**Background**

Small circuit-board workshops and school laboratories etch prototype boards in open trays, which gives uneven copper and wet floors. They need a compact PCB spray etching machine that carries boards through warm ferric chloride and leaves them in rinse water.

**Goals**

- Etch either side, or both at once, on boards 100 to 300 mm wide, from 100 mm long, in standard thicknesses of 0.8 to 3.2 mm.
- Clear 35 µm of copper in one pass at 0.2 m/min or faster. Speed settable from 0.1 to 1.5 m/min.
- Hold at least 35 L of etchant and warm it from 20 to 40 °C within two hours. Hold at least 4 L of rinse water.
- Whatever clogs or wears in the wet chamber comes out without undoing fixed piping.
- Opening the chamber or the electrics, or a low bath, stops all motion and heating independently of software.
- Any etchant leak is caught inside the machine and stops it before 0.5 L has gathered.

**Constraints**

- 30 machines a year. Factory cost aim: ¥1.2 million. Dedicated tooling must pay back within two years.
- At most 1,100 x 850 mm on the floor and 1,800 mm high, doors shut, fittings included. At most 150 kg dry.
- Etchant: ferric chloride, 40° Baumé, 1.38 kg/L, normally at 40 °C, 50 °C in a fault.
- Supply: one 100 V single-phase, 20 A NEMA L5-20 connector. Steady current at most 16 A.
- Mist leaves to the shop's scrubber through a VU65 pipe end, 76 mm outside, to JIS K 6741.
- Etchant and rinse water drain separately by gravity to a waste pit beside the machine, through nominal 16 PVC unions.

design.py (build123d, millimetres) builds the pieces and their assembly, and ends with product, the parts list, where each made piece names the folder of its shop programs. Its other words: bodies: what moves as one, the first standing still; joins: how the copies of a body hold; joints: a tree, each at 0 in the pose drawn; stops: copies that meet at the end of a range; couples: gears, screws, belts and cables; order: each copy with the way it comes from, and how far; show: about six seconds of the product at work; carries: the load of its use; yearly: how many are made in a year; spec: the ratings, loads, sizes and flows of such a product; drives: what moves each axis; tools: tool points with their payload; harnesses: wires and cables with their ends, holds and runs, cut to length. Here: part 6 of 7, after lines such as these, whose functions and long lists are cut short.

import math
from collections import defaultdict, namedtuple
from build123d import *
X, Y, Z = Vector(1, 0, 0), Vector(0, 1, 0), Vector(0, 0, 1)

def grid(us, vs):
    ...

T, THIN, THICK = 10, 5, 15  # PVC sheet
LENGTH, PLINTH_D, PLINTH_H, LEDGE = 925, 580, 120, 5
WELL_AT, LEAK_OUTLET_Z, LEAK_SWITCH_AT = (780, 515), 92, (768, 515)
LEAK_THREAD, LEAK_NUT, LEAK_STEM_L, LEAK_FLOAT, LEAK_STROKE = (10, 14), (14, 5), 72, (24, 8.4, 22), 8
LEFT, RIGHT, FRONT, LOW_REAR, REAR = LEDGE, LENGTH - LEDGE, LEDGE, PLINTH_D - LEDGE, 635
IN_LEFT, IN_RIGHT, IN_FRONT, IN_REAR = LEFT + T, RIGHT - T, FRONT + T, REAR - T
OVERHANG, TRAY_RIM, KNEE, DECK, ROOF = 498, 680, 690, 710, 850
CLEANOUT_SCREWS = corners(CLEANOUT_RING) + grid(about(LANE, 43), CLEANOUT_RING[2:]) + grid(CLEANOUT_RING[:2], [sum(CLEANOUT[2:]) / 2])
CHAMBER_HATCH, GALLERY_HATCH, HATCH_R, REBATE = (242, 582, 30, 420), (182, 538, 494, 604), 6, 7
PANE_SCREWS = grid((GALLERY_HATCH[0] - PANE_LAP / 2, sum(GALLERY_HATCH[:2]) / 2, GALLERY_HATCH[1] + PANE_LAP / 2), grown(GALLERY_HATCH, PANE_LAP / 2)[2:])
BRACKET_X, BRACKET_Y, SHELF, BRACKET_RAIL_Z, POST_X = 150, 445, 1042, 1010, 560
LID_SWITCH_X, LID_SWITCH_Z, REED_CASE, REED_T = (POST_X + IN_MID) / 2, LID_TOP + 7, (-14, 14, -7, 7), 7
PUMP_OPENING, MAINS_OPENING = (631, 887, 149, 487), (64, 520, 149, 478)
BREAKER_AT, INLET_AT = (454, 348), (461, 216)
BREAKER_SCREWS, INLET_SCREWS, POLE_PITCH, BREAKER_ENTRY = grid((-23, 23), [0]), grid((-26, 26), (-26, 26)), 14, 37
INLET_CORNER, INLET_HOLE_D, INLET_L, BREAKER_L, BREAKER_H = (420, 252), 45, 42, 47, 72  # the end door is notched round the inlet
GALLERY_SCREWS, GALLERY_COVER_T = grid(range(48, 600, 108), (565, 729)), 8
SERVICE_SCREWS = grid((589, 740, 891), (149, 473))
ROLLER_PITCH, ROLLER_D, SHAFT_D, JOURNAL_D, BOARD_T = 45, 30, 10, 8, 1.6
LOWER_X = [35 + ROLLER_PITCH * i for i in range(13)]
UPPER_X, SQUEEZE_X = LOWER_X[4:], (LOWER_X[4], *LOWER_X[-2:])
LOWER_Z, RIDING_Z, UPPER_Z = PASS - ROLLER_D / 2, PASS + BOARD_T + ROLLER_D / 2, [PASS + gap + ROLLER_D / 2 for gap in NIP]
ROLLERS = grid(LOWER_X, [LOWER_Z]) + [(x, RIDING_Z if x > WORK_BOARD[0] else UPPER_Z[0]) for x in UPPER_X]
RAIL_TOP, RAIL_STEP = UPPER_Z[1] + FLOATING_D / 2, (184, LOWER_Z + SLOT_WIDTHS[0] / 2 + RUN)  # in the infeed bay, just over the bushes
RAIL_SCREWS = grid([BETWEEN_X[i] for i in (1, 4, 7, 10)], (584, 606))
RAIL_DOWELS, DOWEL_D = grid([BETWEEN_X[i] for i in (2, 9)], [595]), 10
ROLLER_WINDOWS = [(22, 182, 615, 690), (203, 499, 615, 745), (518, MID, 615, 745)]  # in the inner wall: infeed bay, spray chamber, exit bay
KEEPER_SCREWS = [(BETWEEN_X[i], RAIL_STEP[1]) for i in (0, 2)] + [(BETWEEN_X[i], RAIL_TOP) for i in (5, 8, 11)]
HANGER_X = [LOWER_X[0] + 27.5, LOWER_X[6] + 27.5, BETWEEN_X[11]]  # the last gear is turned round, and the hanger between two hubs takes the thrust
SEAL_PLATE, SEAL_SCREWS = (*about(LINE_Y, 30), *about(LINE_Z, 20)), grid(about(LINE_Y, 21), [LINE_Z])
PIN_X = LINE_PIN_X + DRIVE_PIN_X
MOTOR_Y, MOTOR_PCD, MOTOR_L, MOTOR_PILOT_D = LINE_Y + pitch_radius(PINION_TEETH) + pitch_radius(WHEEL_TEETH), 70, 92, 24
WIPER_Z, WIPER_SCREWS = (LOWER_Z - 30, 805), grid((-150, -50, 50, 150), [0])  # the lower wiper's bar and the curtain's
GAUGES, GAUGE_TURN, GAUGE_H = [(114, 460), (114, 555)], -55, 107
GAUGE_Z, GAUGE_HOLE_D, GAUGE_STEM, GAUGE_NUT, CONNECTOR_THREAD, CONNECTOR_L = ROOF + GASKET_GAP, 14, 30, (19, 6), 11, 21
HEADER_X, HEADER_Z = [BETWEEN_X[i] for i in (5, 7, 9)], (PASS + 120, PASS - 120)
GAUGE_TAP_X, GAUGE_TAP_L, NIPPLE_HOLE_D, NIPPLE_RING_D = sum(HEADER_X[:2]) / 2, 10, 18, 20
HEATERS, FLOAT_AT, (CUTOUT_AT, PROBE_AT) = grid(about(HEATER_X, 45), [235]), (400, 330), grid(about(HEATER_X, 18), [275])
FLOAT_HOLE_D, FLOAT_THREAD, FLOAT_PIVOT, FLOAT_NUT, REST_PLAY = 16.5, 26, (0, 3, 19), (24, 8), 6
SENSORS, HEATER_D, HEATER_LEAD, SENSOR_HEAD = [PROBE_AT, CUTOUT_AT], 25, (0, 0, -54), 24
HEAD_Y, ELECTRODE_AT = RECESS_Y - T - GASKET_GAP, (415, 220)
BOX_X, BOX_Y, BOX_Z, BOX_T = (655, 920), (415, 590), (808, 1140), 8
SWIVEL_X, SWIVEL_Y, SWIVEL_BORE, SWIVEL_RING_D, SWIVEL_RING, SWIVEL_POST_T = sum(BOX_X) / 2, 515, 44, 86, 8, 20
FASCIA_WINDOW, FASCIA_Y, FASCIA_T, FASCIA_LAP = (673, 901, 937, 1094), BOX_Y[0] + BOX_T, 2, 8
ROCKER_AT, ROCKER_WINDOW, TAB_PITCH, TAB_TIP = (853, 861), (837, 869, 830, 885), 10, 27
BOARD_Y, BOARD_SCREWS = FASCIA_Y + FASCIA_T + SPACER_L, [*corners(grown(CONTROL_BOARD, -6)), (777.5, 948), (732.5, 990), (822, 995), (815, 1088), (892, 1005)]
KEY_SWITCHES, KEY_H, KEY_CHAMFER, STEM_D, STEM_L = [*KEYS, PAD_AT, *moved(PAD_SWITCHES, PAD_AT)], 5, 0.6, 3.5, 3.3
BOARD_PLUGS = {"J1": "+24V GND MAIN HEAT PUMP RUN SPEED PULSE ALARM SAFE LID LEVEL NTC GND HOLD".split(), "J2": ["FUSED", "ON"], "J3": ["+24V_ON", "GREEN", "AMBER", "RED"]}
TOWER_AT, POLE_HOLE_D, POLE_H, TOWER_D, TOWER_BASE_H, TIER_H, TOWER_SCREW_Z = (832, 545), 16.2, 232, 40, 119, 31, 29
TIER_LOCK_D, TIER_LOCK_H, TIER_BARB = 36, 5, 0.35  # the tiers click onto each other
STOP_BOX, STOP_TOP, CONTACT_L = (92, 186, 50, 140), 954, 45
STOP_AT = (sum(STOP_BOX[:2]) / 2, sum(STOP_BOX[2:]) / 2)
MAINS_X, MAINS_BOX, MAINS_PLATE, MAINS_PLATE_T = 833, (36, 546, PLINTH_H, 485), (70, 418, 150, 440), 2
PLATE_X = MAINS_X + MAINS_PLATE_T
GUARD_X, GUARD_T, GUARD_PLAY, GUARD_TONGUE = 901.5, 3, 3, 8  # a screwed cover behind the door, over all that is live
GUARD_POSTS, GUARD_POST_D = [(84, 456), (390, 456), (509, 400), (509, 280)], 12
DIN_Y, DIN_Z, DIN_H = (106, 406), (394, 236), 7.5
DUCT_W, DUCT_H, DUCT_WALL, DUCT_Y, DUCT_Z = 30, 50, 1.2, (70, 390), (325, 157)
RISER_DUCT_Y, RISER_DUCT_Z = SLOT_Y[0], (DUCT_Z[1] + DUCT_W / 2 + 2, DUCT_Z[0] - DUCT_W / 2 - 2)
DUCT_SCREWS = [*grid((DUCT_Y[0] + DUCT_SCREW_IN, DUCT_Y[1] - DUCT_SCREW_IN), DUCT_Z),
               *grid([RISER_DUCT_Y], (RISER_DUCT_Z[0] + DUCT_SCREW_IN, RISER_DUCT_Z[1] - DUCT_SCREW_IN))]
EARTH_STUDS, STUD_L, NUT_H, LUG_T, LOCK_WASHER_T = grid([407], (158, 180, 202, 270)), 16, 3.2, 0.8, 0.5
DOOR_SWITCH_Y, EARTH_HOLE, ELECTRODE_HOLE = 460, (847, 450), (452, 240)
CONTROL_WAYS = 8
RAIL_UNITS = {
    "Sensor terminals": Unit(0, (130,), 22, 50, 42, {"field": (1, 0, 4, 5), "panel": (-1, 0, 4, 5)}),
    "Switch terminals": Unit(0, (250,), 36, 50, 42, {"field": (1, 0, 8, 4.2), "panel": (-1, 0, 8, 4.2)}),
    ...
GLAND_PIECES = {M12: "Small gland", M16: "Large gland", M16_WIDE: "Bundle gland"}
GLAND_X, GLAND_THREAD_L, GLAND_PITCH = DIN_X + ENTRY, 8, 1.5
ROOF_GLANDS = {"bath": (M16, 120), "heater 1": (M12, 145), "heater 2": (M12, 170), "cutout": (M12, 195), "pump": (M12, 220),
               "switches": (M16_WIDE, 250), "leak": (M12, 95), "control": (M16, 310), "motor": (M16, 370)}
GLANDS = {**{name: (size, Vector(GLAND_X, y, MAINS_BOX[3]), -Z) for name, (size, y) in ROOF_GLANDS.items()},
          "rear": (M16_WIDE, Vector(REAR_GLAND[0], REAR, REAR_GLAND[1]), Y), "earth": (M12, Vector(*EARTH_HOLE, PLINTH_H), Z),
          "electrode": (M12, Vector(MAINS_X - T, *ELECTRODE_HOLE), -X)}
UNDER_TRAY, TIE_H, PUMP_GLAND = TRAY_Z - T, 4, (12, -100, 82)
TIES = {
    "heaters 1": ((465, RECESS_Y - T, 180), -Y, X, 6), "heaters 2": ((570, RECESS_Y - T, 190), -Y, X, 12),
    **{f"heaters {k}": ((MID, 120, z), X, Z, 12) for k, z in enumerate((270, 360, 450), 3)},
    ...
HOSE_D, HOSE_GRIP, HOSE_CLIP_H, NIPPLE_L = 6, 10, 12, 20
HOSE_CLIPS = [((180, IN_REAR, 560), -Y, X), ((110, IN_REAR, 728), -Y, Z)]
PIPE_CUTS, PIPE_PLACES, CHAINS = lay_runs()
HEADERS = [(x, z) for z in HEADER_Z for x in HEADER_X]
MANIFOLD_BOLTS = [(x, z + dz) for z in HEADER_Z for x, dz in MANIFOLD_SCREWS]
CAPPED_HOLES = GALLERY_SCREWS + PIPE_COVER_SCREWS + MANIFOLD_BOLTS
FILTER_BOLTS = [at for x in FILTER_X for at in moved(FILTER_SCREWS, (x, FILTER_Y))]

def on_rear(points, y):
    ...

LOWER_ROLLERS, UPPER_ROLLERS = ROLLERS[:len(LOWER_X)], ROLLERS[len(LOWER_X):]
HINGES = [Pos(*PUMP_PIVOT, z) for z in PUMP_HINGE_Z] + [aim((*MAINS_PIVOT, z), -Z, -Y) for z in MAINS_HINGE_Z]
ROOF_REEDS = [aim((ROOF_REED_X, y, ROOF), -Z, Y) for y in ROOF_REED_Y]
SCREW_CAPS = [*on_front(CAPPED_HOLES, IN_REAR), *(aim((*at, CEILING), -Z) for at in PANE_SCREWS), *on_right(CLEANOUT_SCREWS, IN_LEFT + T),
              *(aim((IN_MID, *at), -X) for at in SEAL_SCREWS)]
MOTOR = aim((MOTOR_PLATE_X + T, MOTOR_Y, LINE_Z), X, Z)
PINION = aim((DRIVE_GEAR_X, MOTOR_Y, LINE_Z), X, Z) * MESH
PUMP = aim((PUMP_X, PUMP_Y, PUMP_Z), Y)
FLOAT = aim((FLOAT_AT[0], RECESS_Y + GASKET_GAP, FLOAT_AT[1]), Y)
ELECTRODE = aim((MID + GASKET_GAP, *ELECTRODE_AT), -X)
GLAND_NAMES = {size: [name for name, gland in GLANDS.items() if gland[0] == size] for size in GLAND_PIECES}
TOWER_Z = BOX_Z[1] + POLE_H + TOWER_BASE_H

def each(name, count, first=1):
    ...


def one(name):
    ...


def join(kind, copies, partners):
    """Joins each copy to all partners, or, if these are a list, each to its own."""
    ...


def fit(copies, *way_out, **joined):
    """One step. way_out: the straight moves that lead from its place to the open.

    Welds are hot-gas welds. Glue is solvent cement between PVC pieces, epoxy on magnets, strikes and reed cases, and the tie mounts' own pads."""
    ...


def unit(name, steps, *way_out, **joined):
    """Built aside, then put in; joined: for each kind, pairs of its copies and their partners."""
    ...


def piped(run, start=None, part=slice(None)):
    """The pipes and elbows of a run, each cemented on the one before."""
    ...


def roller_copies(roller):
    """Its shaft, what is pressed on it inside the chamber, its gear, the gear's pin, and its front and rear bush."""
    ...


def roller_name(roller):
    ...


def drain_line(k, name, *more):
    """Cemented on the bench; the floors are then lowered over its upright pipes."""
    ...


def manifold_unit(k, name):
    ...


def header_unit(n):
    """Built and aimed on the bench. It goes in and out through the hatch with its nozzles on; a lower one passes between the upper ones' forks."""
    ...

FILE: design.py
def line_shaft_unit():
    """Gears and hangers are threaded on and pinned on the bench. With the hangers' screws out, it slides out of the coupling and through the gallery's opening."""
    threaded = sorted([*zip(LOWER_X, LINE_GEARS), *zip(HANGER_X, each("Shaft hanger", len(HANGER_X)))], reverse=True)
    return unit("line shaft", [fit("Line shaft"), *(fit(copy, -X * x) for x, copy in threaded), fit(PINS[:-2], Y * 40, press=LINE_GEARS)], Y * 280)


def rear_keeper(bay):
    """With its comb, it comes in over the gears."""
    return unit(f"{bay.lower()} comb", [fit(f"{bay} keeper-2"), fit(f"{bay} comb", Y * 20, weld=f"{bay} keeper-2")], Z * 54, Y * 70, -Z * 54, Y * 220)


def spray_feed(k, name, out_of_manifold):
    """From the manifold up through the valve, then from the filter's outlet back to meet it."""
    valve, feed, back = f"Valve body-{k + 3}", CHAINS[f"{name} feed"], CHAINS[f"{name} return"]
    steps = [*piped(f"{name} feed"), fit([valve, f"Valve handle-{k + 3}"], Z * 60), *piped(f"{name} return", valve, slice(4))]
    return [*unit(f"{name} feed", steps, out_of_manifold * 15, Y * 120, glue=[(feed[0][0], f"{name.title()} manifold"), (valve, feed[-1][0])]),
            *unit(f"{name} return", piped(f"{name} return", part=slice(4, None)), -Y * 700,
                  glue=[(back[4][0], back[3][0]), (back[-1][0], f"Filter union-{k + 3}")])]


def roller_unit(roller):
    """Built on the bench. It comes in through its window, over the rails, and drops into its slots and into mesh."""
    (x, z), (shaft, tread, gear, pin, bushes) = roller, roller_copies(roller)
    middle = next(sum(box[:2]) / 2 for box in ROLLER_WINDOWS if x < box[1])
    over = (RAIL_TOP if x > RAIL_STEP[0] else RAIL_STEP[1]) + ROLLER_D / 2 + 3
    steps = [fit(shaft), fit(tread, -Y * 420, press=shaft),
             fit(bushes[0], -Y * 30), fit(bushes[1], Y * 80), fit(gear, Y * 40), fit(pin, Z * 40, press=gear)]
    return unit(roller_name(roller), steps, Z * (over - z), X * math.copysign(T, middle - x), Y * 720,
                rests=[(bushes, ["Front rail", "Rear rail"])] * (roller in LOWER_ROLLERS))


def pump_unit():
    """With the suction valve shut and both union nuts run back, it slides off its pipes and straight out through the pump door."""
    steps = [fit(["Pump body", "Pump impeller"]), *(fit(f"{name}-{k}", way * 40) for k, way in enumerate((Y, Z), 1) for name in ("Pump union", "Pump O-ring"))]
    group, put = unit("pump", steps, -Y * 420)
    return [group, {**put, "aside": {"Pump union nut-1": Y * 13, "Pump union nut-2": Z * 13}}]


def gland_copy(name):
    size = GLANDS[name][0]
    return f"{GLAND_PIECES[size]}-{GLAND_NAMES[size].index(name) + 1}"


def tie_copy(name):
    return f"Tie mount-{list(TIES).index(name) + 1}"


def hung_door(k, door, out, to_hinge, *fittings):
    """Its leaves are screwed on; the door is offered up open, swung shut, and the pins are driven in."""
    door_leaves, pins = (each(name, 2, 2 * k + 1) for name in ("Hinge door leaf", "Hinge pin"))
    group, hang = unit(door.lower(), [fit(door), fit(f"Catch strike-{k + 1}", -out * 20, glue=door), fit(door_leaves, to_hinge * 30),
                                      fit(each("Door leaf screw", 4, 4 * k + 1), -out * 20), *fittings], out * 60)
    return [fit(f"Catch magnet-{k + 1}", out * 60, glue=f"Catch block-{k + 1}"),
            group, {**hang, "turn": {"at": HINGES[2 * k].position, "axis": out.cross(to_hinge), "angle": 90}}, fit(pins, Z * 40, out * 60)]


def frame_leaves(k, out, to_hinge):
    """Screwed to their wall before it is welded on."""
    return [fit(each("Hinge frame leaf", 2, 2 * k + 1), -to_hinge * 30, out * 70), fit(each("Frame leaf screw", 4, 4 * k + 1), -out * 40)]


LINE_GEARS, PINS = each("Line gear", len(LOWER_X)), each("Gear pin", len(PIN_X))
FLOATING = [each("Floating bush", len(UPPER_X), first) for first in (1, len(UPPER_X) + 1)]
TOWER_PARTS = ["Tower pole", "Tower base", "Green lamp", "Amber lamp", "Red lamp", "Tower cap"]
BOX_SIDES, CHEEKS = tuple(each("Box side", 2)), tuple(each("Bracket cheek", 2))

plinth_steps = [
    fit("Plinth floor"),
    fit(["Plinth front", "Plinth rear"], Z * 40, weld="Plinth floor"),
    fit(each("Plinth end", 2) + each("Plinth rib", 2), Z * 130, weld=("Plinth floor", "Plinth front", "Plinth rear")),
    *drain_line(1, "sump", *piped("sump drain", "Valve body-1", slice(2))),
    *drain_line(2, "rinse", fit("Tee-2", -X * 60, glue="Drain cross pipe-2"), *piped("overflow", "Tee-2", slice(7)), *piped("rinse drain", "Valve body-2")),
    fit("Leak well", Z * 130, weld="Plinth floor"), fit("Leak outlet pipe", Y * 80, weld=("Leak well", "Plinth rear")),
    fit("Plinth top", Z * 500, weld=("Plinth front", "Plinth rear", *each("Plinth end", 2), "Rinse drain pipe", CHAINS["overflow"][5][0], "Leak well")),
    fit("Leak bracket", Z * 40, weld="Plinth top"),
]

# The tank is built on the bench, empty and open below. Each floor seam is welded from above and from beneath, and seen from beneath in the water test.
tank_steps = [
    fit("Front wall"), fit(["Cover frame", "Level pane", "Catch block-1", "Header rest-2"], Y * 30, weld="Front wall"),
    fit("Level mark", -Y * 30, glue="Level pane"), *frame_leaves(0, -Y, X),
    fit("Recess side", Y * 40, weld="Front wall"), fit("Recess wall", Y * 40, weld="Recess side"),
    fit("Sump floor", Y * 140, weld=("Front wall", "Recess wall", "Recess side")), fit("Sump drain pipe", -Z * 40, weld="Sump floor"),
    fit("Recess roof", Y * 130, weld=("Front wall", "Recess wall", "Recess side")),
    *unit("left end", [fit("Left wall"), fit("Cleanout frame", X * 20, weld="Left wall"),
                       fit(each("Screw cap", len(CLEANOUT_SCREWS), len(CAPPED_HOLES + PANE_SCREWS) + 1), X * 20, glue="Cleanout frame")],
          -X * 60, weld=[("Left wall", ("Front wall", "Sump floor"))]),
    *unit("middle", [fit("Middle wall"), fit(each("Nip bar", 2), -X * 20, weld="Middle wall"),
                     fit(each("Screw cap", len(SCREW_CAPS))[-len(SEAL_SCREWS):], -X * 20, glue="Middle wall")],
          Z * 750, weld=[("Middle wall", ("Front wall", "Sump floor", "Recess wall", "Recess roof"))]),
    fit("Heater rest", Y * 300, weld="Sump floor"), fit("Heater guard", Y * 540, weld=("Recess wall", "Heater rest")),
    fit("Inner wall", Z * 750, weld=("Left wall", "Middle wall", "Sump floor")),
    fit(each("Sump bearer", 2), -Z * 100, weld="Sump floor"),
]

cabinet_steps = [
    *unit("tank", tank_steps, Z * 500, weld=[("Plinth top", ("Front wall", "Left wall", "Middle wall", "Inner wall"))],
          glue=[("Sump drain pipe", (CHAINS["sump drain"][1][0], "Plinth top"))]),
    *unit("suction line", [fit(["Suction valve body", "Suction valve handle"]), *piped("tank outlet", "Suction valve body"), *piped("suction", "Suction valve body"),
                           fit("Pump union nut-1", -Y * 60), fit("Suction adapter", -Y * 60, glue="Pump inlet pipe"),
                           fit("Suction saddle", -Z * 40, glue="Suction cross pipe")], Y * 300,
          weld=[("Strainer pipe", "Inner wall"), ("Suction saddle", "Plinth top")]),
    *unit("bays", [fit("Front rail"), fit("Partition-2", X * 120, weld="Front rail"), fit("Partition-1", -X * 200, weld="Front rail")], Z * 360,
          weld=[(each("Partition", 2), ("Inner wall", "Front wall")), ("Front rail", ("Left wall", "Middle wall"))]),
    fit("Header rest-1", Z * 120, weld="Front wall"),
    *unit("standpipe", piped("overflow", part=slice(7, None)), Z * 400, glue=[(CHAINS["overflow"][7][0], "Overflow down pipe")]),
    fit("Tray back", X * 330, weld="Middle wall"),
    fit(each("Pump stand leg", 2), X * 250, weld="Plinth top"),
    fit("Pump stand", X * 250, weld=tuple(each("Pump stand leg", 2))),
    fit("Mains box back", X * 100, weld="Plinth top"),
    fit("Breaker stand", X * 100, weld="Mains box back"),
    fit(each("Mains box side", 2), X * 100, weld=("Plinth top", "Mains box back")),
    fit("Mains box roof", X * 100, weld=("Mains box back", *each("Mains box side", 2))),
    fit("Tray floor", Z * 330, weld=("Front wall", "Middle wall", "Tray back", "Rinse drain pipe", "Standpipe")),
    *unit("right end", [fit("Right wall"), fit("Catch block-2", -X * 30, weld="Right wall"), *frame_leaves(1, X, -Y)], X * 60,
          weld=[("Right wall", ("Plinth top", "Front wall", "Tray floor", "Tray back", "Mains box roof", *each("Mains box side", 2)))]),
    *unit("lower rear", [fit("Delivery adapter"), fit("Pump union nut-2", Z * 60), *piped("delivery", "Delivery adapter"), fit("Lower rear wall", Y * 80),
                         fit("Drip tray floor", Y * 40, weld="Lower rear wall"), fit(each("Drip tray side", 2), Y * 170, weld=("Lower rear wall", "Drip tray floor")),
                         fit("Drip tray rim", Y * 40, weld=("Drip tray floor", *each("Drip tray side", 2)))],
          Y * 360, weld=[("Lower rear wall", ("Plinth top", "Left wall", "Right wall"))]),
    fit("Gallery floor", Y * 200, weld=("Inner wall", "Left wall", "Middle wall", "Lower rear wall")),
    fit("Drive floor", Y * 200, weld=("Tray back", "Right wall", "Middle wall", "Lower rear wall")),
    fit(["Motor plate", "Tail plate"], Z * 15, Y * 200, weld=("Drive floor", "Tray back")),
    fit("Deck", Z * 160, weld=("Tray back", "Right wall", "Middle wall", "Motor plate", "Tail plate")),
    *unit("rear", [fit("Upper rear wall"), fit(each("Screw cap", len(CAPPED_HOLES)), -Y * 20, glue="Upper rear wall")], Y * 40,
          weld=[("Upper rear wall", ("Left wall", "Middle wall", "Right wall", "Gallery floor", "Drive floor", "Deck"))]),
    fit(each("Hose clip", 2), -Y * 10, Z * 320, weld="Upper rear wall"),
    fit("Slope", -X * 100, weld=("Left wall", "Front wall", "Upper rear wall", "Inner wall")),
    *unit("top", [fit("Roof"), fit(each("Screw cap", len(PANE_SCREWS), len(CAPPED_HOLES) + 1), -Z * 20, glue="Roof")], Z * 40,
          weld=[("Roof", ("Slope", "Front wall", "Upper rear wall", "Middle wall", "Inner wall"))]),
    *unit("hood", [fit("Hood face"), fit(["Hood front", "Hood rear"], -X * 90, weld="Hood face"),
                   fit("Hood top", Z * 20, weld=("Hood face", "Hood front", "Hood rear")), fit("Hood lip", -Z * 20, weld="Hood face")], Z * 200,
          weld=[("Middle wall", ("Hood top", "Hood front", "Hood rear")), ("Hood lip", ("Front wall", "Tray back"))]),
    fit(each("Exhaust coupling", 2), Z * 40, weld=["Roof", "Hood top"]),
    fit(CHEEKS, Z * 100, weld=["Roof", "Middle wall"]),
    fit(["Bracket front", "Bracket rear"], Z * 200, weld=CHEEKS),
    fit("Filter shelf", Z * 40, weld=(*CHEEKS, "Bracket front", "Bracket rear")),
    fit(["Swivel ring", "Swivel post"], Z * 340, weld="Deck"),
    fit("Swivel base", Z * 340, weld="Swivel ring"),
    fit(["Stop box block", "Lid curb-2"], Z * 200, glue="Roof"), fit("Lid curb-1", Z * 200, glue=("Front wall", "Roof")),
]

wet_steps = [
    fit(each("Drain outlet pipe", 2), -Y * 100, glue=[CHAINS["sump outlet"][1][0], "Tee-2"]),
    fit("Drain plate", -Y * 30), fit(each("Drain plate screw", 4), -Y * 30),
    fit(each("Drain union", 2), -Y * 60, glue=each("Drain outlet pipe", 2)), fit(each("Drain union nut", 2), -Y * 30),
    fit("Sensor gasket-4", X * 60, -Y * 450), fit("Earth electrode", X * 105, -Z * 15, -Y * 450),
    fit([tie_copy("electrode 1"), tie_copy("electrode 2")], Z * 60, Y * 300, glue="Plinth top"),
    *pump_unit(), fit(each("Pump washer", 4), Z * 10, Y * 480), fit(each("Pump screw", 4), Z * 21, Y * 480),
    fit(gland_copy("electrode"), -X * 12, Y * 300),
    fit(["Leak switch", "Leak float"], -Z * 16, X * 28, Z * 140, Y * 240), fit("Leak switch nut", Z * 50, Y * 240),
    fit([tie_copy(f"leak {k}") for k in range(1, 7)], -X * 20, -Z * 30, Y * 580, glue="Mains box back"),
    fit(each("Gland gasket", 2) + each("Sensor gasket", 2), -Y * 160),
    fit([*each("Heater", 2), "Temperature probe", "Overheat cutout"], -Y * 450),
    *(fit(copies, Y * 40, -X * 100, Z * 140, -X * 350) for copies in ("Sensor gasket-3", ["Float switch", "Float"])), fit("Float nut", -Y * 160),
    fit("Strainer", -Y * 110, Z * 210, -X * 350), fit("Strainer screw", -X * 20, -Y * 110, Z * 210, -X * 330),
    fit("Cleanout gasket", -X * 40), fit("Cleanout cover", -X * 40), fit(each("Cleanout screw", len(CLEANOUT_SCREWS)), -X * 40),
    *(fit(copies, X * reach, -Y * 10, Z * 600) for k, (rubber, reach) in enumerate(zip(each("Wiper", 2) + each("Curtain", 2), (120, 21) * 2))
      for copies in (rubber, f"Wiper bar-{k + 1}", each("Wiper screw", len(WIPER_SCREWS), k * len(WIPER_SCREWS) + 1))),
    *manifold_unit(0, "upper"), *manifold_unit(1, "lower"),
    fit(each("Manifold washer", len(MANIFOLD_BOLTS)), Y * 100), fit(each("Manifold screw", len(MANIFOLD_BOLTS)), Y * 100),
    *(step for n in reversed(range(len(HEADERS))) for step in header_unit(n)),
]

conveyor_steps = [
    fit(each("Rail dowel", len(RAIL_DOWELS)), Y * 300, glue="Inner wall"),
    fit("Rear rail", Y * 300), fit(each("Rail screw", len(RAIL_SCREWS)), Y * 300),
    fit("Seal plate O-ring", X * 60, Y * 280), *unit("shaft seal", [fit("Seal plate"), fit("Shaft seal", X * 20, press="Seal plate")], X * 55, Y * 280),
    fit(each("Seal plate washer", 2), X * 45, Y * 280), fit(each("Seal plate screw", 2), X * 57, Y * 280),
    fit(["Bearing outer-1", "Bearing inner-1"], -X * 20, Y * 280), fit(["Bearing outer-2", "Bearing inner-2"], X * 15, Y * 280),
    fit(["Conveyor motor", "Conveyor motor shaft"], X * 40, Y * 240), fit(each("Motor screw", 4), -X * 30, Y * 240),
    fit("Drive gear", -X * 27, Y * 95, X * 20, Y * 185), fit("Drive shaft", X * 340), fit("Shaft collar", X * 70),
    fit(PINS[-2:], Y * 20, Z * 40, Y * 260, press=["Drive gear", "Shaft collar"]),
    fit("Coupling block", -X * 30, Y * 280), *line_shaft_unit(), fit(each("Hanger screw", 6), Y * 300),
    fit("Motor pinion", -X * 25, Y * 50, X * 20, Y * 190), fit("Pinion screw", Plane(PINION).x_dir * 20, Y * 240),
    *(step for roller in ROLLERS for step in roller_unit(roller)),
    fit(["Infeed keeper-1", "Chamber keeper-1", "Exit keeper-1"], Z * 15, Y * 720), fit(each("Keeper screw", len(KEEPER_SCREWS)), Z * 21, Y * 720),
    fit("Infeed keeper-2", Z * 15, Y * 300), *rear_keeper("Chamber"), *rear_keeper("Exit"), fit(each("Keeper screw", len(KEEPER_SCREWS), len(KEEPER_SCREWS) + 1), Z * 21, Y * 300),
    fit(each("Gauge seal", 2), Z * 250),
    *(fit([f"{part}-{k}" for part in ("Pressure gauge", "Gauge dial", "Gauge hand", "Gauge gasket", "Gauge glass", "Gauge bezel")], Z * 250) for k in (1, 2)),
    *(fit(f"{part}-{k}", -Z * 30, Vector(110, sum(GALLERY_HATCH[2:]) / 2 - y), Z * 90, Y * 260) for k, (_, y) in enumerate(GAUGES, 1) for part in ("Gauge nut", "Gauge connector")),
    fit("Gallery gasket", Y * 100), fit("Gallery cover", Y * 100), fit(each("Gallery cover screw", len(GALLERY_SCREWS)), Y * 100),
    fit("Pane gasket", Z * 10, Y * 260), *unit("gallery window", [fit("Gallery pane"), fit("Pane frame", -Z * 20, glue="Gallery pane")], Z * 10, Y * 260),
    fit(each("Pane screw", len(PANE_SCREWS)), Z * 40, Y * 260),
]
join("press", each("Bearing outer", 2), ["Motor plate", "Tail plate"])
join("press", each("Bearing inner", 2), "Drive shaft")

filter_steps = [
    fit(each("Filter pad", 2), Z * 40, glue="Filter shelf"), fit(each("Filter head", 2), Z * 40),
    fit(each("Filter screw", len(FILTER_BOLTS)), -Z * 70, Y * 280),
    fit(each("Port O-ring", 2), Y * 200), fit(each("Filter union", 2), Y * 200), fit(each("Filter union nut", 2), Y * 150),
    fit(each("Port O-ring", 2, 3), -Y * 60), fit(each("Filter union", 2, 3), -Y * 60), fit(each("Filter union nut", 2, 3), -Y * 70),
    fit(each("Filter O-ring", 2), Z * 60), fit(each("Filter cartridge", 2), Z * 60), fit(each("Filter bowl", 2), Z * 270),
]

pipe_steps = [
    *spray_feed(0, "upper", Z), *spray_feed(1, "lower", X),
    *unit("riser", [fit("Riser union"), fit("Riser union nut", Y * 60), *piped("riser", "Riser union"), fit("Tee", Z * 60, glue="Riser pipe"),
                    *piped("upper inlet", "Tee"), *piped("lower inlet", "Tee")],
          Y * 160, glue=[("Riser union", "Delivery rear pipe"), (each("Filter nipple", 2), each("Filter union", 2))]),
    *unit("pipe cover", [fit("Pipe cover back"), fit(each("Pipe cover side", 2), -Y * 20, weld="Pipe cover back"),
                         fit(each("Pipe cover lug", 4), -Y * 70, weld=sorted(each("Pipe cover side", 2) * 2))], Y * 160),
    fit(each("Pipe cover screw", 4), Y * 120),
    fit(each("Exhaust riser", 2), Z * 500, glue=each("Exhaust coupling", 2)),
    *unit("exhaust bridge", [fit("Exhaust tee"), *piped("exit exhaust", "Exhaust tee", slice(2)), *piped("exhaust outlet", "Exhaust tee")], Z * 280,
          glue=[(each("Exhaust riser", 2), ["Exhaust tee", "Exhaust elbow"])]),
]


def through(*opening):
    """The straight way from a place to the middle of an opening, and out."""
    *middle, out = opening
    return lambda at: (Vector(middle) - Vector(at), out * 150)


BY_ACCESS_COVER, BY_PUMP_DOOR, BY_DRIVE_COVER = through(500, 40, 260, -Y), through(670, 110, 440, -Y), through(820, 610, 545, Y)
TIE_SEATS = [
    ("Recess wall", ["heaters 1", "heaters 2"], lambda at: (-Y * 65, -X * 60, -Y * 150)), ("Recess roof", ["bath 1", "bath 2"], BY_ACCESS_COVER),
    ("Middle wall", ["heaters 3", "heaters 4", "heaters 5", "bath 3"], BY_PUMP_DOOR), ("Mains box back", ["pump tie"], BY_PUMP_DOOR),
    ("Tray floor", ["heaters 6", "bath 4"], lambda at: (-X * 30, -Y * (at[1] - 110), -Z * 100, -Y * 150)),
    ("Tray floor", ["heaters 7", "bath 5", "control 3", "switches 5", "switches 6"], lambda at: (X * (785 - at[0]), -Y * (at[1] - 170), -Z * 100, -X * 100, -Y * 210)),
    ("Tail plate", ["motor 1"], BY_DRIVE_COVER), ("Roof", ["reeds 1", "reeds 2"], lambda at: [Z * 20, X * (215 - at[0]), -Y * 360]),
    ("Drive floor", ["motor 2", "control 2", "switches 3", "switches 4"], BY_DRIVE_COVER), ("Middle wall", ["switches 2"], through(670, 610, 580, Y)),
    ("Roof", ["stop 2", "stop 3", "stop 4", "stop 5"], lambda at: [-X * 120]), ("Roof", ["lid tie"], lambda at: [Y * 160]),
    ("Upper rear wall", ["stop 6", "stop 7", "stop 8", "stop 9", "switches 1"], lambda at: [Y * 40, -X * 6, Y * 80]), ("Box side-2", ["control 1"], lambda at: [Y * 260]),
    ("Mains box back", ["inlet tie"], lambda at: [X * 130]), ("Mains plate", ["door tie"], lambda at: [X * 130]),
]

control_steps = [
    fit(tie_copy("stop 1"), Z * 550, glue="Stop box block"),
    fit("Swivel O-ring", Z * 300), fit("Swivel neck", Z * 300), fit("Swivel nut", Z * 300), fit("Swivel lock screw", Y * 200),
    *unit("control box", [
        fit("Box front"), fit(BOX_SIDES, Y * 20, weld="Box front"), fit(["Box top", "Box floor"], Y * 180, weld=("Box front", *BOX_SIDES)),
        fit(each("Swivel tab", 2), -Z * 20, weld="Box floor"), fit("Floor doubler", Y * 180, glue="Box floor", weld=("Box front", *BOX_SIDES)),
        fit(["Fascia", "Switch plate"], Z * 20, Y * 180, glue="Box front"), fit(each("Board spacer", len(BOARD_SCREWS)), Y * 180, glue="Fascia"),
        fit("Overlay", -Y * 30, glue="Fascia"),
    ], Z * 600, glue=[("Box floor", "Swivel neck")], weld=[("Floor doubler", "Swivel neck")]),
    *unit("controller", [fit("Control board"), fit(["Display", *each("Key switch", len(KEY_SWITCHES))], -Y * 20, solder="Control board"),
                         fit([*each("Round key", 3), "Menu key"], -Y * 30, press=each("Key switch", 4)),
                         fit("Direction pad", -Y * 30, press=tuple(each("Key switch", 4, 5)))], Y * 330),
    fit(each("Board screw", len(BOARD_SCREWS)), Y * 330),
    fit(["Rocker body", "Rocker"], -Y * 500),
    *unit("tower", [fit(part, Z * 40) for part in TOWER_PARTS], Z * 280, snap=[(TOWER_PARTS[2:], TOWER_PARTS[1:])]), fit("Pole nut", -Z * 20, Y * 210),
    fit("Lid switch", Y * 10, Z * 55, -X * 90, -Y * 520, glue="Bracket front"),
    fit(["Lid switch-2", "Inner lid switch"], Z * 30, -Y * 200, glue="Roof"),
    *unit("mains panel", [fit("Mains plate"), fit(each("Earth stud", len(EARTH_STUDS)), -X * 30, press="Mains plate")], X * 100),
    fit([*each("DIN rail", 2), *each("Duct", 2), "Riser duct"], X * 12, Z * 12, X * 100), fit([*each("DIN rail screw", 4), *each("Duct screw", len(DUCT_SCREWS))], X * 100),
    fit([gland_copy(name) for name in ROOF_GLANDS], -Z * 20, X * 100), fit(gland_copy("rear"), Y * 120), fit(gland_copy("earth"), Z * 160, X * 100),
    fit("Door switch", -Z * 20, X * 100, glue="Mains box roof"),
    *(fit([copy for name, u in RAIL_UNITS.items() if u.rail == k for copy in each(name, len(u.ys))], X * 100, snap=f"DIN rail-{k + 1}") for k in (0, 1)),
    fit(["Breaker body", "Breaker toggle"], X * 100), fit(each("Breaker screw", 2), X * 100), fit("Mains inlet", X * 90), fit(each("Inlet screw", 4), X * 60),
    fit(each("Guard post", len(GUARD_POSTS)), X * 140, glue="Mains box back"),
    *(fit(tie_copy(name), TIES[name][1] * 5, *way_out(TIES[name][0]), glue=seat) for seat, names, way_out in TIE_SEATS for name in names),
    fit(each("Earth washer", len(EARTH_STUDS)), X * 100), fit(each("Earth nut", len(EARTH_STUDS)), X * 100),
]
join("snap", "Rocker body", "Switch plate")

closing_steps = [
    *unit("stop box", [
        fit("Stop box top"), fit(["Stop box front", "Stop box rear"], -Z * 20, weld="Stop box top"),
        fit(each("Stop box side", 2), -Z * 110, weld=("Stop box top", "Stop box front", "Stop box rear")),
        fit(["Stop button body", "Stop button"], Z * 30), fit("Stop contact block", -Z * 110)], Z * 550),
    fit(each("Stop box screw", 2), Y * 25, -X * 200),
    fit([*each("Duct lid", 2), "Riser duct lid"], X * 12, Z * 12, X * 100, snap=[*each("Duct", 2), "Riser duct"]),
    {**fit("Mains guard", Z * (GUARD_TONGUE + 1), X * 100), "turn": {"at": (GUARD_X + GUARD_T, 0, MAINS_OPENING[2] - GUARD_TONGUE), "axis": Y, "angle": 12}},
    fit(each("Guard screw", len(GUARD_POSTS)), X * 100), fit(["Hinge seal", *each("Short hinge seal", 2)], Y * 10, X * 60, glue="Right wall"),
    *hung_door(0, "Pump door", -Y, X),
    *hung_door(1, "End door", X, -Y, fit("Door handle", X * 20), fit(each("Handle screw", 2), -X * 30),
               fit(["Door magnet", "Door seal", "Breaker collar"], -X * 20, glue="End door")),
    fit("Box back", Y * 160), fit(each("Box screw", 3), -X * 25, Y * 160), fit(each("Box screw", 3, 4), X * 60),
    fit("Access cover", -Y * 60), fit(each("Access cover screw", 4), -Y * 70),
    fit("Drive cover", Y * 100), fit(each("Drive cover screw", 4), Y * 120),
    fit("Service cover", Y * 160), fit(each("Service cover screw", len(SERVICE_SCREWS)), Y * 160),
    fit("Work board", X * 620),
    *unit("inner lid", [fit("Inner lid"), fit([*each("Inner lid grip", 2), "Inner lid magnet"], Z * 20, glue="Inner lid")], Z * 20, -Y * 480, rests=[("Inner lid", "Roof")]),
    *unit("lid", [fit("Lid pane"), fit(each("Lid long rim", 2), -Z * 20, glue="Lid pane"), fit(each("Lid cross rim", 2), -Z * 20, glue="Lid pane"),
                  fit("Lid key", -Z * 20, glue=("Lid pane", "Lid long rim-2")), fit(["Lid handle", "Lid magnet"], Z * 20, glue="Lid pane"),
                  fit("Lid magnet-2", -Z * 20, glue="Lid pane")], Z * 20, -Y * 490),
]

# ---------------------------------------------------------------- Wiring and gauge hoses
# 100 V, 14 A: inlet > earth-leakage breaker 20 A
#     > fuse 2 A > filter > power supply
#     > contactor > fuse 12 A > solid-state relay > overheat cut-out > two heaters of 5 A
#     > contactor > fuse 6 A > overload relay > pump relay > pump, 3.6 A
# 24 V, 2.5 A: power supply > control board, and > the contactor's third pole > motor driver
#     > float switch > leak switch (LEVEL) > solid-state relay > HEAT, and > pump relay > PUMP
#     LEVEL > stop button's first contact > door switch (SAFE) > outer lid's rear and front switch > inner lid's switch (LID)
#         > contactor coil > stop button's second contact > MAIN
#     power supply > control board > rocker > display, buzzer and the tower's three lamps
# Earth: inlet and earth lead > mains plate > pump motor, filter and the electrode in the bath
# The board reads the thermistor (NTC) and the motor's pulses (PULSE), and sets the driver (RUN, SPEED).
# Low level, a leak, stop button, door and lids thus cut conveyor, pump and heaters by wire, whatever the board or the solid-state relay does.
# MAIN returns to ground through the contactor's own auxiliary contact (HOLD), which only the menu key bridges: once dropped, it stays off until that is pressed.
# The driver and the overload relay both pull ALARM down; while PULSE goes on, the fault is the pump's.
FEED, MAINS = "4 mm2", "2.5 mm2"  # behind the breaker of 20 A; behind the fuse of 12 A
BRANCH, CONTROL, SIGNAL = "0.75 mm2", "0.5 mm2 600 V", "AWG24"  # the 24 V wires in the ducts are insulated for mains


def end(on, by, at, out, **more):
    return {"on": one(on), "by": by, "at": Vector(at), "out": out, **more}


def clamps(on, at, out, count, pitch, row=Y):
    return end(on, "ferrule", at, out, pins={str(k + 1): Vector(at) + row * pitch * (k - (count - 1) / 2) for k in range(count)})


def port(name, label, k=0):
    rail, ys, _, height, _, ports = RAIL_UNITS[name]
    side, middle, count, pitch = ports[label]
    return clamps(f"{name}-{k + 1}", (GLAND_X, ys[k] + middle, DIN_Z[rail] + side * height / 2), Z * side, count, pitch)


def breaker_port(side):
    return clamps("Breaker body", (IN_RIGHT - BREAKER_ENTRY, BREAKER_AT[0], BREAKER_AT[1] + side * BREAKER_H / 2), Z * side, 2, POLE_PITCH)


def earth_lug(k, out):
    return end(f"Earth stud-{k + 1}", "ring M4", (PLATE_X, *EARTH_STUDS[k]), out, row=X)


def sensor_lead(name, at):
    return end(name, "lead", (at[0], HEAD_Y - SENSOR_HEAD, at[1]), -Y)


def board_plug(ref, **more):
    return {"board": "Control board-1", "ref": ref, **more}


def control_clamp(k):
    """The clamp on the rail that takes pin k of the board's plug, counted from 0."""
    return f"block{k // CONTROL_WAYS + 1}.{k % CONTROL_WAYS + 1}"


def ties(*stems):
    return {name: {"tie": tie_copy(name), "at": Vector(at) + normal * (TIE_H + d / 2), "along": way} for name, (at, normal, way, d) in TIES.items() if name.split()[0] in stems}


def gripped(*names):
    return {f"{name} gland": {"by": gland_copy(name), "at": seat + way * size.height / 2, "along": way} for name in names for size, seat, way in [GLANDS[name]]}


def dressed(*via, **more):
    return {"via": list(via), "dressed": True, **more}


def braided(*via):
    return {"via": list(via), "cover": "grey braid"}


def chained(net, wire, amps, pins):
    """Wires from each pin to the next."""
    pins = pins.split()
    return [[net, a, b, wire, amps] for a, b in zip(pins, pins[1:])]


def cable(kind, d, start, finish, amps, cores, first=1):
    """cores: net and colour, from pin 1 at the start and from pin first at the finish."""
    return {"kind": kind, "d": d, "from": start, "to": finish, "cores": [[net, str(k + 1), str(k + first), colour, amps] for k, (net, colour) in enumerate(cores.items())]}


def ducted(ends, height, holds=(), runs=()):
    """A trunk at that height over the plate: forward in the upper duct, down the riser, back in the lower duct. Each port on the rails drops in through its slot."""
    x, drops = PLATE_X + height, defaultdict(list)
    for name, e in ends.items():
        if e["at"].X == GLAND_X:
            drops[int(e["at"].Z < DIN_Z[1]), e["at"].Y].append(name)
    stations = sorted(drops, key=lambda s: (s[0], s[1] if s[0] else -s[1]))
    holds, runs, way, last = dict(holds), list(runs), [], None
    for duct, y in stations:
        at, names = Vector(x, y, DUCT_Z[duct]), drops[duct, y]
        breakout = f"at {names[0]}"
        alone = len(names) == 1 and not any(breakout in (run["via"] if isinstance(run, dict) else run) for run in runs)
        if alone and not way:
            way, last = [names[0], 0, at], duct
            continue
        if alone and (duct, y) == stations[-1]:
            runs.append(dressed(*way, at, names[0]))
            break
        if way:
            riser = [(x, RISER_DUCT_Y, z) for z in DUCT_Z] if duct != last else []
            runs.append(dressed(*way, *riser, breakout, **{"in": "Riser duct-1" if riser else f"Duct-{duct + 1}"}))
        holds[breakout] = {"at": at, "along": Y}
        runs += [dressed(breakout, 0, name) for name in names]
        way, last = [breakout, 0], duct
    return {"ends": ends, "holds": holds, "runs": runs}


LAST_TIE = tie_copy("door tie")
LID_NETS = ["SAFE", "LID_REAR", "LID_FRONT", "LID"]
CORE_COLOURS = "red black brown orange yellow green blue violet grey white pink brown-white blue-white black-white red-white".split()

harnesses = [
    {"name": "Inlet", "after": LAST_TIE,
     "ends": {"inlet": clamps("Mains inlet", (RIGHT - INLET_L, *INLET_AT), -X, 3, 8), "breaker": breaker_port(1), "earth": earth_lug(2, Y)},
     "holds": ties("inlet"),
     "runs": [["inlet", 150, (847, 480, 240), "inlet tie", 145, (845, 492, 400), (864, 468, 420), "breaker"], ["inlet", 70, "earth"]],
     "wires": [["L", "inlet.3", "breaker.2", f"{FEED} black", 14], ["N", "inlet.2", "breaker.1", f"{FEED} white", 14], ["PE", "inlet.1", "earth.1", f"{FEED} green-yellow"]]},
    {"name": "Earth lead", "after": LAST_TIE, "ends": {"stud": earth_lug(1, Y), "ground": {"by": "open", "at": (LENGTH + 34, 470, 108), "out": -X}},
     "holds": gripped("earth"), "runs": [{"via": ["stud", 68, "earth gland", 142, (880, 452, 86), (918, 460, 97), "ground"], "cover": "white sleeve"}],
     "wires": [["PE", "stud.1", "ground.1", "4 mm2 green-yellow"]]},
    {"name": "Bath earth", "after": LAST_TIE,
     "ends": {"electrode": end("Earth electrode", "lead", (ELECTRODE * Pos(0, 0, -SENSOR_HEAD)).position, X), "stud": earth_lug(3, Y)},
     "holds": {**ties("electrode"), **gripped("electrode")},
     "runs": [{"via": ["electrode", 122, "electrode 1", 92, "electrode 2", 145, "electrode gland", 108, (MAINS_X + 4, *ELECTRODE_HOLE), (849, 452, 258), "stud"],
               "cover": "white sleeve"}],
     "wires": [["PE", "electrode.1", "stud.1", "4 mm2 green-yellow"]]},
    {"name": "Power panel", "after": LAST_TIE,
     **ducted({"breaker": breaker_port(-1), "main_in": port("Contactor", "in"), "main_out": port("Contactor", "out"), "supply": port("Power supply", "ac"),
               **{f"{load}_fuse_{side}": port(f"{load.title()} fuse", side) for load, side in grid(("supply", "pump", "heater"), ("in", "out"))},
               "filter_in": port("Noise filter", "in"), "filter_out": port("Noise filter", "out"), "overload": port("Overload relay", "line"),
               "ssr": port("Solid state relay", "load"), "relay": port("Pump relay", "contact"), "pump": port("Pump terminals", "panel"),
               **{name: port("Heater terminals", "panel", k) for k, name in enumerate(("heater1", "heater2", "cutout"))}, "earth": earth_lug(0, -Y)},
              14, runs=[dressed("at main_in", 0, "earth"), dressed("breaker", 0, (873, 454, 280), (861, 420, 250), (861, 420, 170), (855, 400, DUCT_Z[1]), "at main_in")]),
     "wires": [*chained("L1", f"{FEED} black", 14, "breaker.2 main_in.2"), *chained("N1", f"{FEED} white", 14, "breaker.1 main_in.1"),
               *chained("L1", f"{FEED} black", 1, "main_in.2 supply_fuse_in.1"), *chained("N1", f"{FEED} white", 1, "main_in.1 filter_in.1"),
               *chained("L_FILTER", f"{BRANCH} black", 1, "supply_fuse_out.1 filter_in.2"),
               *chained("L2", f"{BRANCH} black", 1, "filter_out.2 supply.1"), *chained("N2", f"{BRANCH} white", 1, "filter_out.1 supply.2"),
               *chained("L3", f"{FEED} black", 10, "main_out.2 heater_fuse_in.1"), *chained("L3", f"{FEED} black", 3.6, "main_out.2 pump_fuse_in.1"),
               *chained("N3", f"{MAINS} white", 10, "main_out.1 heater2.2 heater1.2"), *chained("N3", f"{MAINS} white", 3.6, "main_out.1 pump.2"),
               *chained("L_HEAT", f"{MAINS} black", 10, "heater_fuse_out.1 ssr.1"), *chained("L_CUTOUT", f"{MAINS} black", 10, "ssr.2 cutout.2"),
               *chained("L_HEATERS", f"{MAINS} black", 5, "heater1.1 cutout.1 heater2.1"),
               *chained("L_OVERLOAD", f"{BRANCH} black", 3.6, "pump_fuse_out.1 overload.2"), *chained("L_RELAY", f"{BRANCH} black", 3.6, "overload.1 relay.2"),
               *chained("L_PUMP", f"{BRANCH} black", 3.6, "relay.1 pump.1"),
               ["PE", "pump.3", "earth.1", f"{BRANCH} green-yellow"], ["PE", "filter_out.3", "earth.1", f"{BRANCH} green-yellow"]]},
    {"name": "Control panel", "after": LAST_TIE,
     **ducted({"block1": port("Control terminals", "panel"), "block2": port("Control terminals", "panel", 1), "driver": port("Motor driver", "panel"), "supply": port("Power supply", "dc"),
               "bath": port("Sensor terminals", "panel"), "switches": port("Switch terminals", "panel"), "leak": port("Leak terminals", "panel"),
               "main": port("Contactor", "control"), "hold": port("Contactor", "hold"),
               "ssr": port("Solid state relay", "input"), "relay": port("Pump relay", "coil"), "overload": port("Overload relay", "alarm"),
               "door": end("Door switch", "lead", (IN_RIGHT - 16, DOOR_SWITCH_Y - 14, MAINS_BOX[3] - 3.5), -Y)},
              30, ties("door"), [["door", 100, "door tie", 140, (847, 408, 340), "at driver"]]),
     "wires": [*chained("+24V", f"{CONTROL} red", 0.5, "supply.1 block1.1"), *chained("+24V", f"{CONTROL} red", 0.25, "supply.1 bath.1"),
               *chained("+24V", f"{CONTROL} red", 2, "supply.2 main.3"), *chained("+24V_DRIVE", f"{CONTROL} red", 2, "main.4 driver.1"),
               *chained("GND", f"{CONTROL} blue", 0.5, "supply.3 block1.2"), *chained("GND", f"{CONTROL} blue", 2, "supply.4 driver.2"),
               *chained("GND", f"{CONTROL} blue", 0.01, "bath.4 block2.6"), *chained("GND", f"{CONTROL} blue", 0.13, "supply.3 overload.1 hold.1"),
               *chained("FULL", f"{CONTROL} grey", 0.25, "bath.2 leak.1"),
               *(wire for net, pins in {"STOP": "switches.2 door.1", "SAFE": "door.2 switches.5", "LID": "switches.8 main.1", "COIL": "main.2 switches.3"}.items()
                 for wire in chained(net, f"{CONTROL} grey", 0.13, pins)),
               *(wire for net, pins in {"MAIN": "switches.4", "HOLD": "hold.2", "HEAT": "ssr.2", "PUMP": "relay.2", "RUN": "driver.3", "SPEED": "driver.4", "PULSE": "driver.5",
                                        "ALARM": "overload.2 driver.6", "SAFE": "switches.5", "LID": "main.1", "LEVEL": "leak.2 switches.1 relay.1 ssr.1", "NTC": "bath.3"}.items()
                 for wire in chained(net, f"{CONTROL} yellow", 0.13, f"{pins} {control_clamp(BOARD_PLUGS['J1'].index(net))}"))]},
    {"name": "Heaters", "after": LAST_TIE,
     "ends": {**{f"heater {k + 1}": end(f"Heater-{k + 1}", "lead", (place * Pos(HEATER_LEAD)).position, -Y) for k, place in enumerate(on_rear(HEATERS, HEAD_Y))},
              "cutout": sensor_lead("Overheat cutout", CUTOUT_AT), **{f"block {k + 1}": port("Heater terminals", "field", k) for k in range(3)}},
     "holds": {**ties("heaters"), **gripped("heater 1", "heater 2", "cutout")},
     "runs": [["heater 1", 165, (418, 31, 208), (422, 60, 182), "heaters 1", 107, "heaters 2"], ["heater 2", 160, (508, 31, 210), (520, 60, 186), "heaters 2"],
              ["cutout", 250, (450, 52, 258), (463, 52, 205), (500, 78, 168), "heaters 2"],
              ["heaters 2", 145, (603, 97, 190), (632, 104, 215), "heaters 3", 91, "heaters 4", 91, "heaters 5", 150, "heaters 6", 96, "heaters 7"],
              *(["heaters 7", 125, f"{name} gland", 52, f"block {k}"] for k, name in enumerate(("heater 1", "heater 2", "cutout"), 1))],
     "cables": [*(cable("2x1.5 PTFE cable", 6, f"heater {k}", f"block {k}", 5, {"L_HEATERS": "black", "N3": "white"}) for k in (1, 2)),
                cable("2x1.5 PTFE cable", 6, "cutout", "block 3", 10, {"L_HEATERS": "black", "L_CUTOUT": "brown"})]},
    {"name": "Bath sensors", "after": LAST_TIE,
     "ends": {"float": end("Float switch", "lead", (FLOAT * Pos(0, 0, -FLOAT_THREAD)).position, -Y), "probe": sensor_lead("Temperature probe", PROBE_AT), "block": port("Sensor terminals", "field")},
     "holds": {**ties("bath"), **gripped("bath")},
     "runs": [["float", 125, (402, 62, 352), (420, 60, 388), "bath 1", 111, "bath 2"], ["probe", 190, (487, 52, 305), (520, 58, 382), "bath 2"],
              ["bath 2", 145, (603, 60, 388), (630, 64, 415), "bath 3", 143, "bath 4", 96, "bath 5", 125, "bath gland", 52, "block"]],
     "cables": [cable("2x0.25 cable", 3.5, "float", "block", 0.25, {"+24V": "brown", "FULL": "blue"}),
                cable("2x0.25 cable", 3.5, "probe", "block", 0.01, {"NTC": "white", "GND": "black"}, 3)]},
    {"name": "Leak switch", "after": LAST_TIE,
     "ends": {"leak": end("Leak switch", "lead", (*LEAK_SWITCH_AT, PLINTH_H + LEAK_THREAD[1]), Z), "block": port("Leak terminals", "field")},
     "holds": {**ties("leak"), **gripped("leak")},
     "runs": [["leak", 132, "leak 1", 140, "leak 2", 128, "leak 3", 101, "leak 4", 101, "leak 5", 128, "leak 6", 130, (839, 95, 522), "leak gland", 56, "block"]],
     "cables": [cable("2x0.5 cable", 5, "leak", "block", 0.25, {"FULL": "brown", "LEVEL": "blue"})]},
    {"name": "Pump", "after": LAST_TIE, "ends": {"motor": end("Pump body", "lead", (PUMP * Pos(PUMP_GLAND)).position, Z), "block": port("Pump terminals", "field")},
     "holds": {**ties("pump"), **gripped("pump")}, "runs": [["motor", 145, "pump tie", 130, (839, 220, 522), "pump gland", 53, "block"]],
     "cables": [cable("3x0.75 cable", 6, "motor", "block", 3.6, {"L_PUMP": "black", "N3": "white", "PE": "green-yellow"})]},
    {"name": "Conveyor motor", "after": LAST_TIE, "ends": {"motor": end("Conveyor motor", "lead", (MOTOR * Pos(0, 0, MOTOR_L)).position, X), "driver": port("Motor driver", "field")},
     "holds": {**ties("motor"), **gripped("motor")}, "runs": [["motor", 95, "motor 1", 75, "motor 2", 145, (855, 400, 528), "motor gland", 44, "driver"]],
     "cables": [cable("8x0.34 cable", 7, "motor", "driver", 1.2, dict(zip("U V W HALL_5V HALL_0V HALL_U HALL_V HALL_W".split(), CORE_COLOURS)))]},
    {"name": "Stop and lid switches", "after": LAST_TIE,
     "ends": {"stop": clamps("Stop contact block", (STOP_AT[0], STOP_AT[1] - 12, STOP_TOP - THIN - CONTACT_L), -Z, 4, 7, X),
              "lid": end("Lid switch", "lead", (LID_SWITCH_X, BRACKET_Y + T, LID_SWITCH_Z), Y), "block": port("Switch terminals", "field"),
              **{name: end(copy, "lead", (place * Pos(REED_CASE[1], 0, REED_T / 2)).position, Y)
                 for name, copy, place in zip(("lid front", "inner lid"), ("Lid switch-2", "Inner lid switch"), ROOF_REEDS)}},
     "holds": {**ties("stop", "lid", "reeds", "switches"), **gripped("rear", "switches")},
     "runs": [["stop", 130, (150, 70, 880), (130, 85, 872), "stop 1", 92, "stop 2", 136, "stop 3", 136, "stop 4", 136, "stop 5", 110, (110, 645, 852),
               "stop 6", 136, "stop 7", 136, "stop 8", 136, "stop 9", 100, "switches 1"],
              ["lid", 148, "lid tie", 150, (595, 645, 850), "switches 1"],
              ["lid front", 140, (219, 92, 854), (210, 130, 854), "reeds 1", 148, (200, 280, 855), "reeds 2", 75, "stop 3"], ["inner lid", 75, (218, 157, 854), "reeds 1"],
              ["switches 1", 145, (612, 675, 720), (621, 688, 685), "rear gland", 132, "switches 2", 145, "switches 3", 146, "switches 4", 124,
               "switches 5", 76, "switches 6", 141, (841, 258, 535), "switches gland", 50, "block"]],
     "cables": [cable("4x0.25 white cable", 4, "stop", "block", 0.13, {"LEVEL": "brown", "STOP": "blue", "COIL": "black", "MAIN": "grey"}),
                *(cable("2x0.25 white cable", 3, reed, "block", 0.13, {LID_NETS[k]: "brown", LID_NETS[k + 1]: "blue"}, 5 + k)
                  for k, reed in enumerate(("lid", "lid front", "inner lid")))]},
    {"name": "Control box", "after": LAST_TIE, "ends": {"board": board_plug("J1"), "block1": port("Control terminals", "field"), "block2": port("Control terminals", "field", 1)},
     "holds": {**ties("control"), **gripped("control")},
     "runs": [["board", 70, "control 1"],
              braided("control 1", 540, (850, 505, 900), (SWIVEL_X, SWIVEL_Y, 845), (SWIVEL_X, SWIVEL_Y, DECK), (820, 515, 640), (820, 512, 550), "control 2", 110, "control 3", 120,
                      "control gland"), ["control gland", 63, "block1"], ["control gland", 63, "block2"]],
     "wires": [[net, f"board.{k + 1}", control_clamp(k), f"{SIGNAL} {CORE_COLOURS[k]}", 0.4 if k < 2 else 0.13] for k, net in enumerate(BOARD_PLUGS["J1"])]},
    {"name": "Rocker", "after": LAST_TIE,
     "ends": {"board": board_plug("J2"), "rocker": end("Rocker body", "spade 4.8", (ROCKER_AT[0], FASCIA_Y + TAB_TIP, ROCKER_AT[1]), Y, row=Z, pitch=TAB_PITCH)},
     "runs": [["board", 130, (865, 485, 910), "rocker"]],
     "wires": [[net, f"board.{k + 1}", f"rocker.{k + 1}", "AWG22 red", 0.25] for k, net in enumerate(BOARD_PLUGS["J2"])]},
    {"name": "Signal tower", "after": LAST_TIE,
     "ends": {"board": board_plug("J3", fitted_in_place=True), "tower": end("Green lamp", "lead", (*TOWER_AT, TOWER_Z + TIER_LOCK_H), -Z)},
     "runs": [{"via": ["board", 520, (TOWER_AT[0], 515, 1078), (*TOWER_AT, 1115), (*TOWER_AT, BOX_Z[1] + POLE_H), "tower"], "cover": "sleeve"}],
     "wires": [[net, f"board.{k + 1}", f"tower.{k + 1}", f"{SIGNAL} {colour}", 0.13] for k, (net, colour) in enumerate(zip(BOARD_PLUGS["J3"], ("grey", "green", "orange", "red")))]},
    *({"name": f"{name} gauge hose", "after": "Gauge connector-2",
       "ends": {"tap": end(f"Gauge nipple-{k + 1}", "fitting", (GAUGE_TAP_X, REAR - NIPPLE_L, HEADER_Z[k]), -Y),
                "gauge": end(f"Gauge connector-{k + 1}", "fitting", (*GAUGES[k], GAUGE_Z - GAUGE_STEM - CONNECTOR_L), -Z)},
       "holds": {f"clip {n}": {"by": f"Hose clip-{n}", "at": Vector(at) + normal * HOSE_CLIP_H, "along": way} for n, (at, normal, way) in enumerate(HOSE_CLIPS, 1) if f"clip {n}" in via},
       "runs": [["tap", *via, "gauge"]], "cables": [{"kind": "PE hose 6x4", "d": HOSE_D, "from": "tap", "to": "gauge"}]}
      for k, (name, via) in enumerate((("Upper", [325, (290, 560, 796), (210, 510, 775), (135, 470, 755)]), ("Lower", [192, (290, 575, 556), "clip 1", 212, (112, 613, 600), "clip 2", 130])))),
]

# ---------------------------------------------------------------- What moves
bodies = {
    "cabinet": ["Plinth floor"],
    "motor shaft": ["Conveyor motor shaft", "Motor pinion", "Pinion screw"],
    "line shaft": ["Drive shaft", "Coupling block", "Line shaft", "Drive gear", "Shaft collar", *LINE_GEARS, *PINS, *each("Bearing inner", 2)],
    **{roller_name(r): [shaft, *tread, gear, pin] for r in ROLLERS for shaft, tread, gear, pin, _ in [roller_copies(r)]},
    **{f"{roller_name(r)} lift": pair for r, *pair in zip(UPPER_ROLLERS, *FLOATING)},
    "board": ["Work board"],
    "impeller": ["Pump impeller"],
    "control box": ["Swivel neck", "Box front", *BOX_SIDES, "Box top", "Box floor", "Floor doubler", "Box back", *each("Box screw", 6), *each("Swivel tab", 2),
                    "Fascia", "Overlay", "Switch plate", "Control board", *each("Board spacer", len(BOARD_SCREWS)), *each("Board screw", len(BOARD_SCREWS)), "Display",
                    *each("Key switch", len(KEY_SWITCHES)), *each("Round key", 3), "Menu key", "Direction pad", "Rocker body", *TOWER_PARTS, "Pole nut", tie_copy("control 1")],
    "rocker": ["Rocker"],
    "stop button": ["Stop button"],
    "pump door": ["Pump door", "Catch strike-1", *each("Hinge door leaf", 2), *each("Door leaf screw", 4)],
    "end door": ["End door", "Catch strike-2", *each("Hinge door leaf", 2, 3), *each("Door leaf screw", 4, 5), "Door handle", *each("Handle screw", 2),
                 "Door magnet", "Door seal", "Breaker collar"],
    "breaker": ["Breaker toggle"],
    "lid": ["Lid pane", *each("Lid long rim", 2), *each("Lid cross rim", 2), "Lid key", "Lid handle", *each("Lid magnet", 2)],
    "float": ["Float"],
    "leak float": ["Leak float"],
    "suction valve": ["Suction valve handle"],
    **{f"{name} valve": [f"Valve handle-{k + 1}"] for k, name in enumerate(("sump drain", "rinse drain", "upper spray", "lower spray"))},
}


def joint(kind, body, at, axis, span=None, on="cabinet", name=None, **more):
    return {"name": name or body, "type": kind, "on": on, "moves": body, "at": at, "axis": axis, **({"range": span} if span else {}), **more}


def lift(roller):
    return [round(z - roller[1], 2) for z in UPPER_Z]
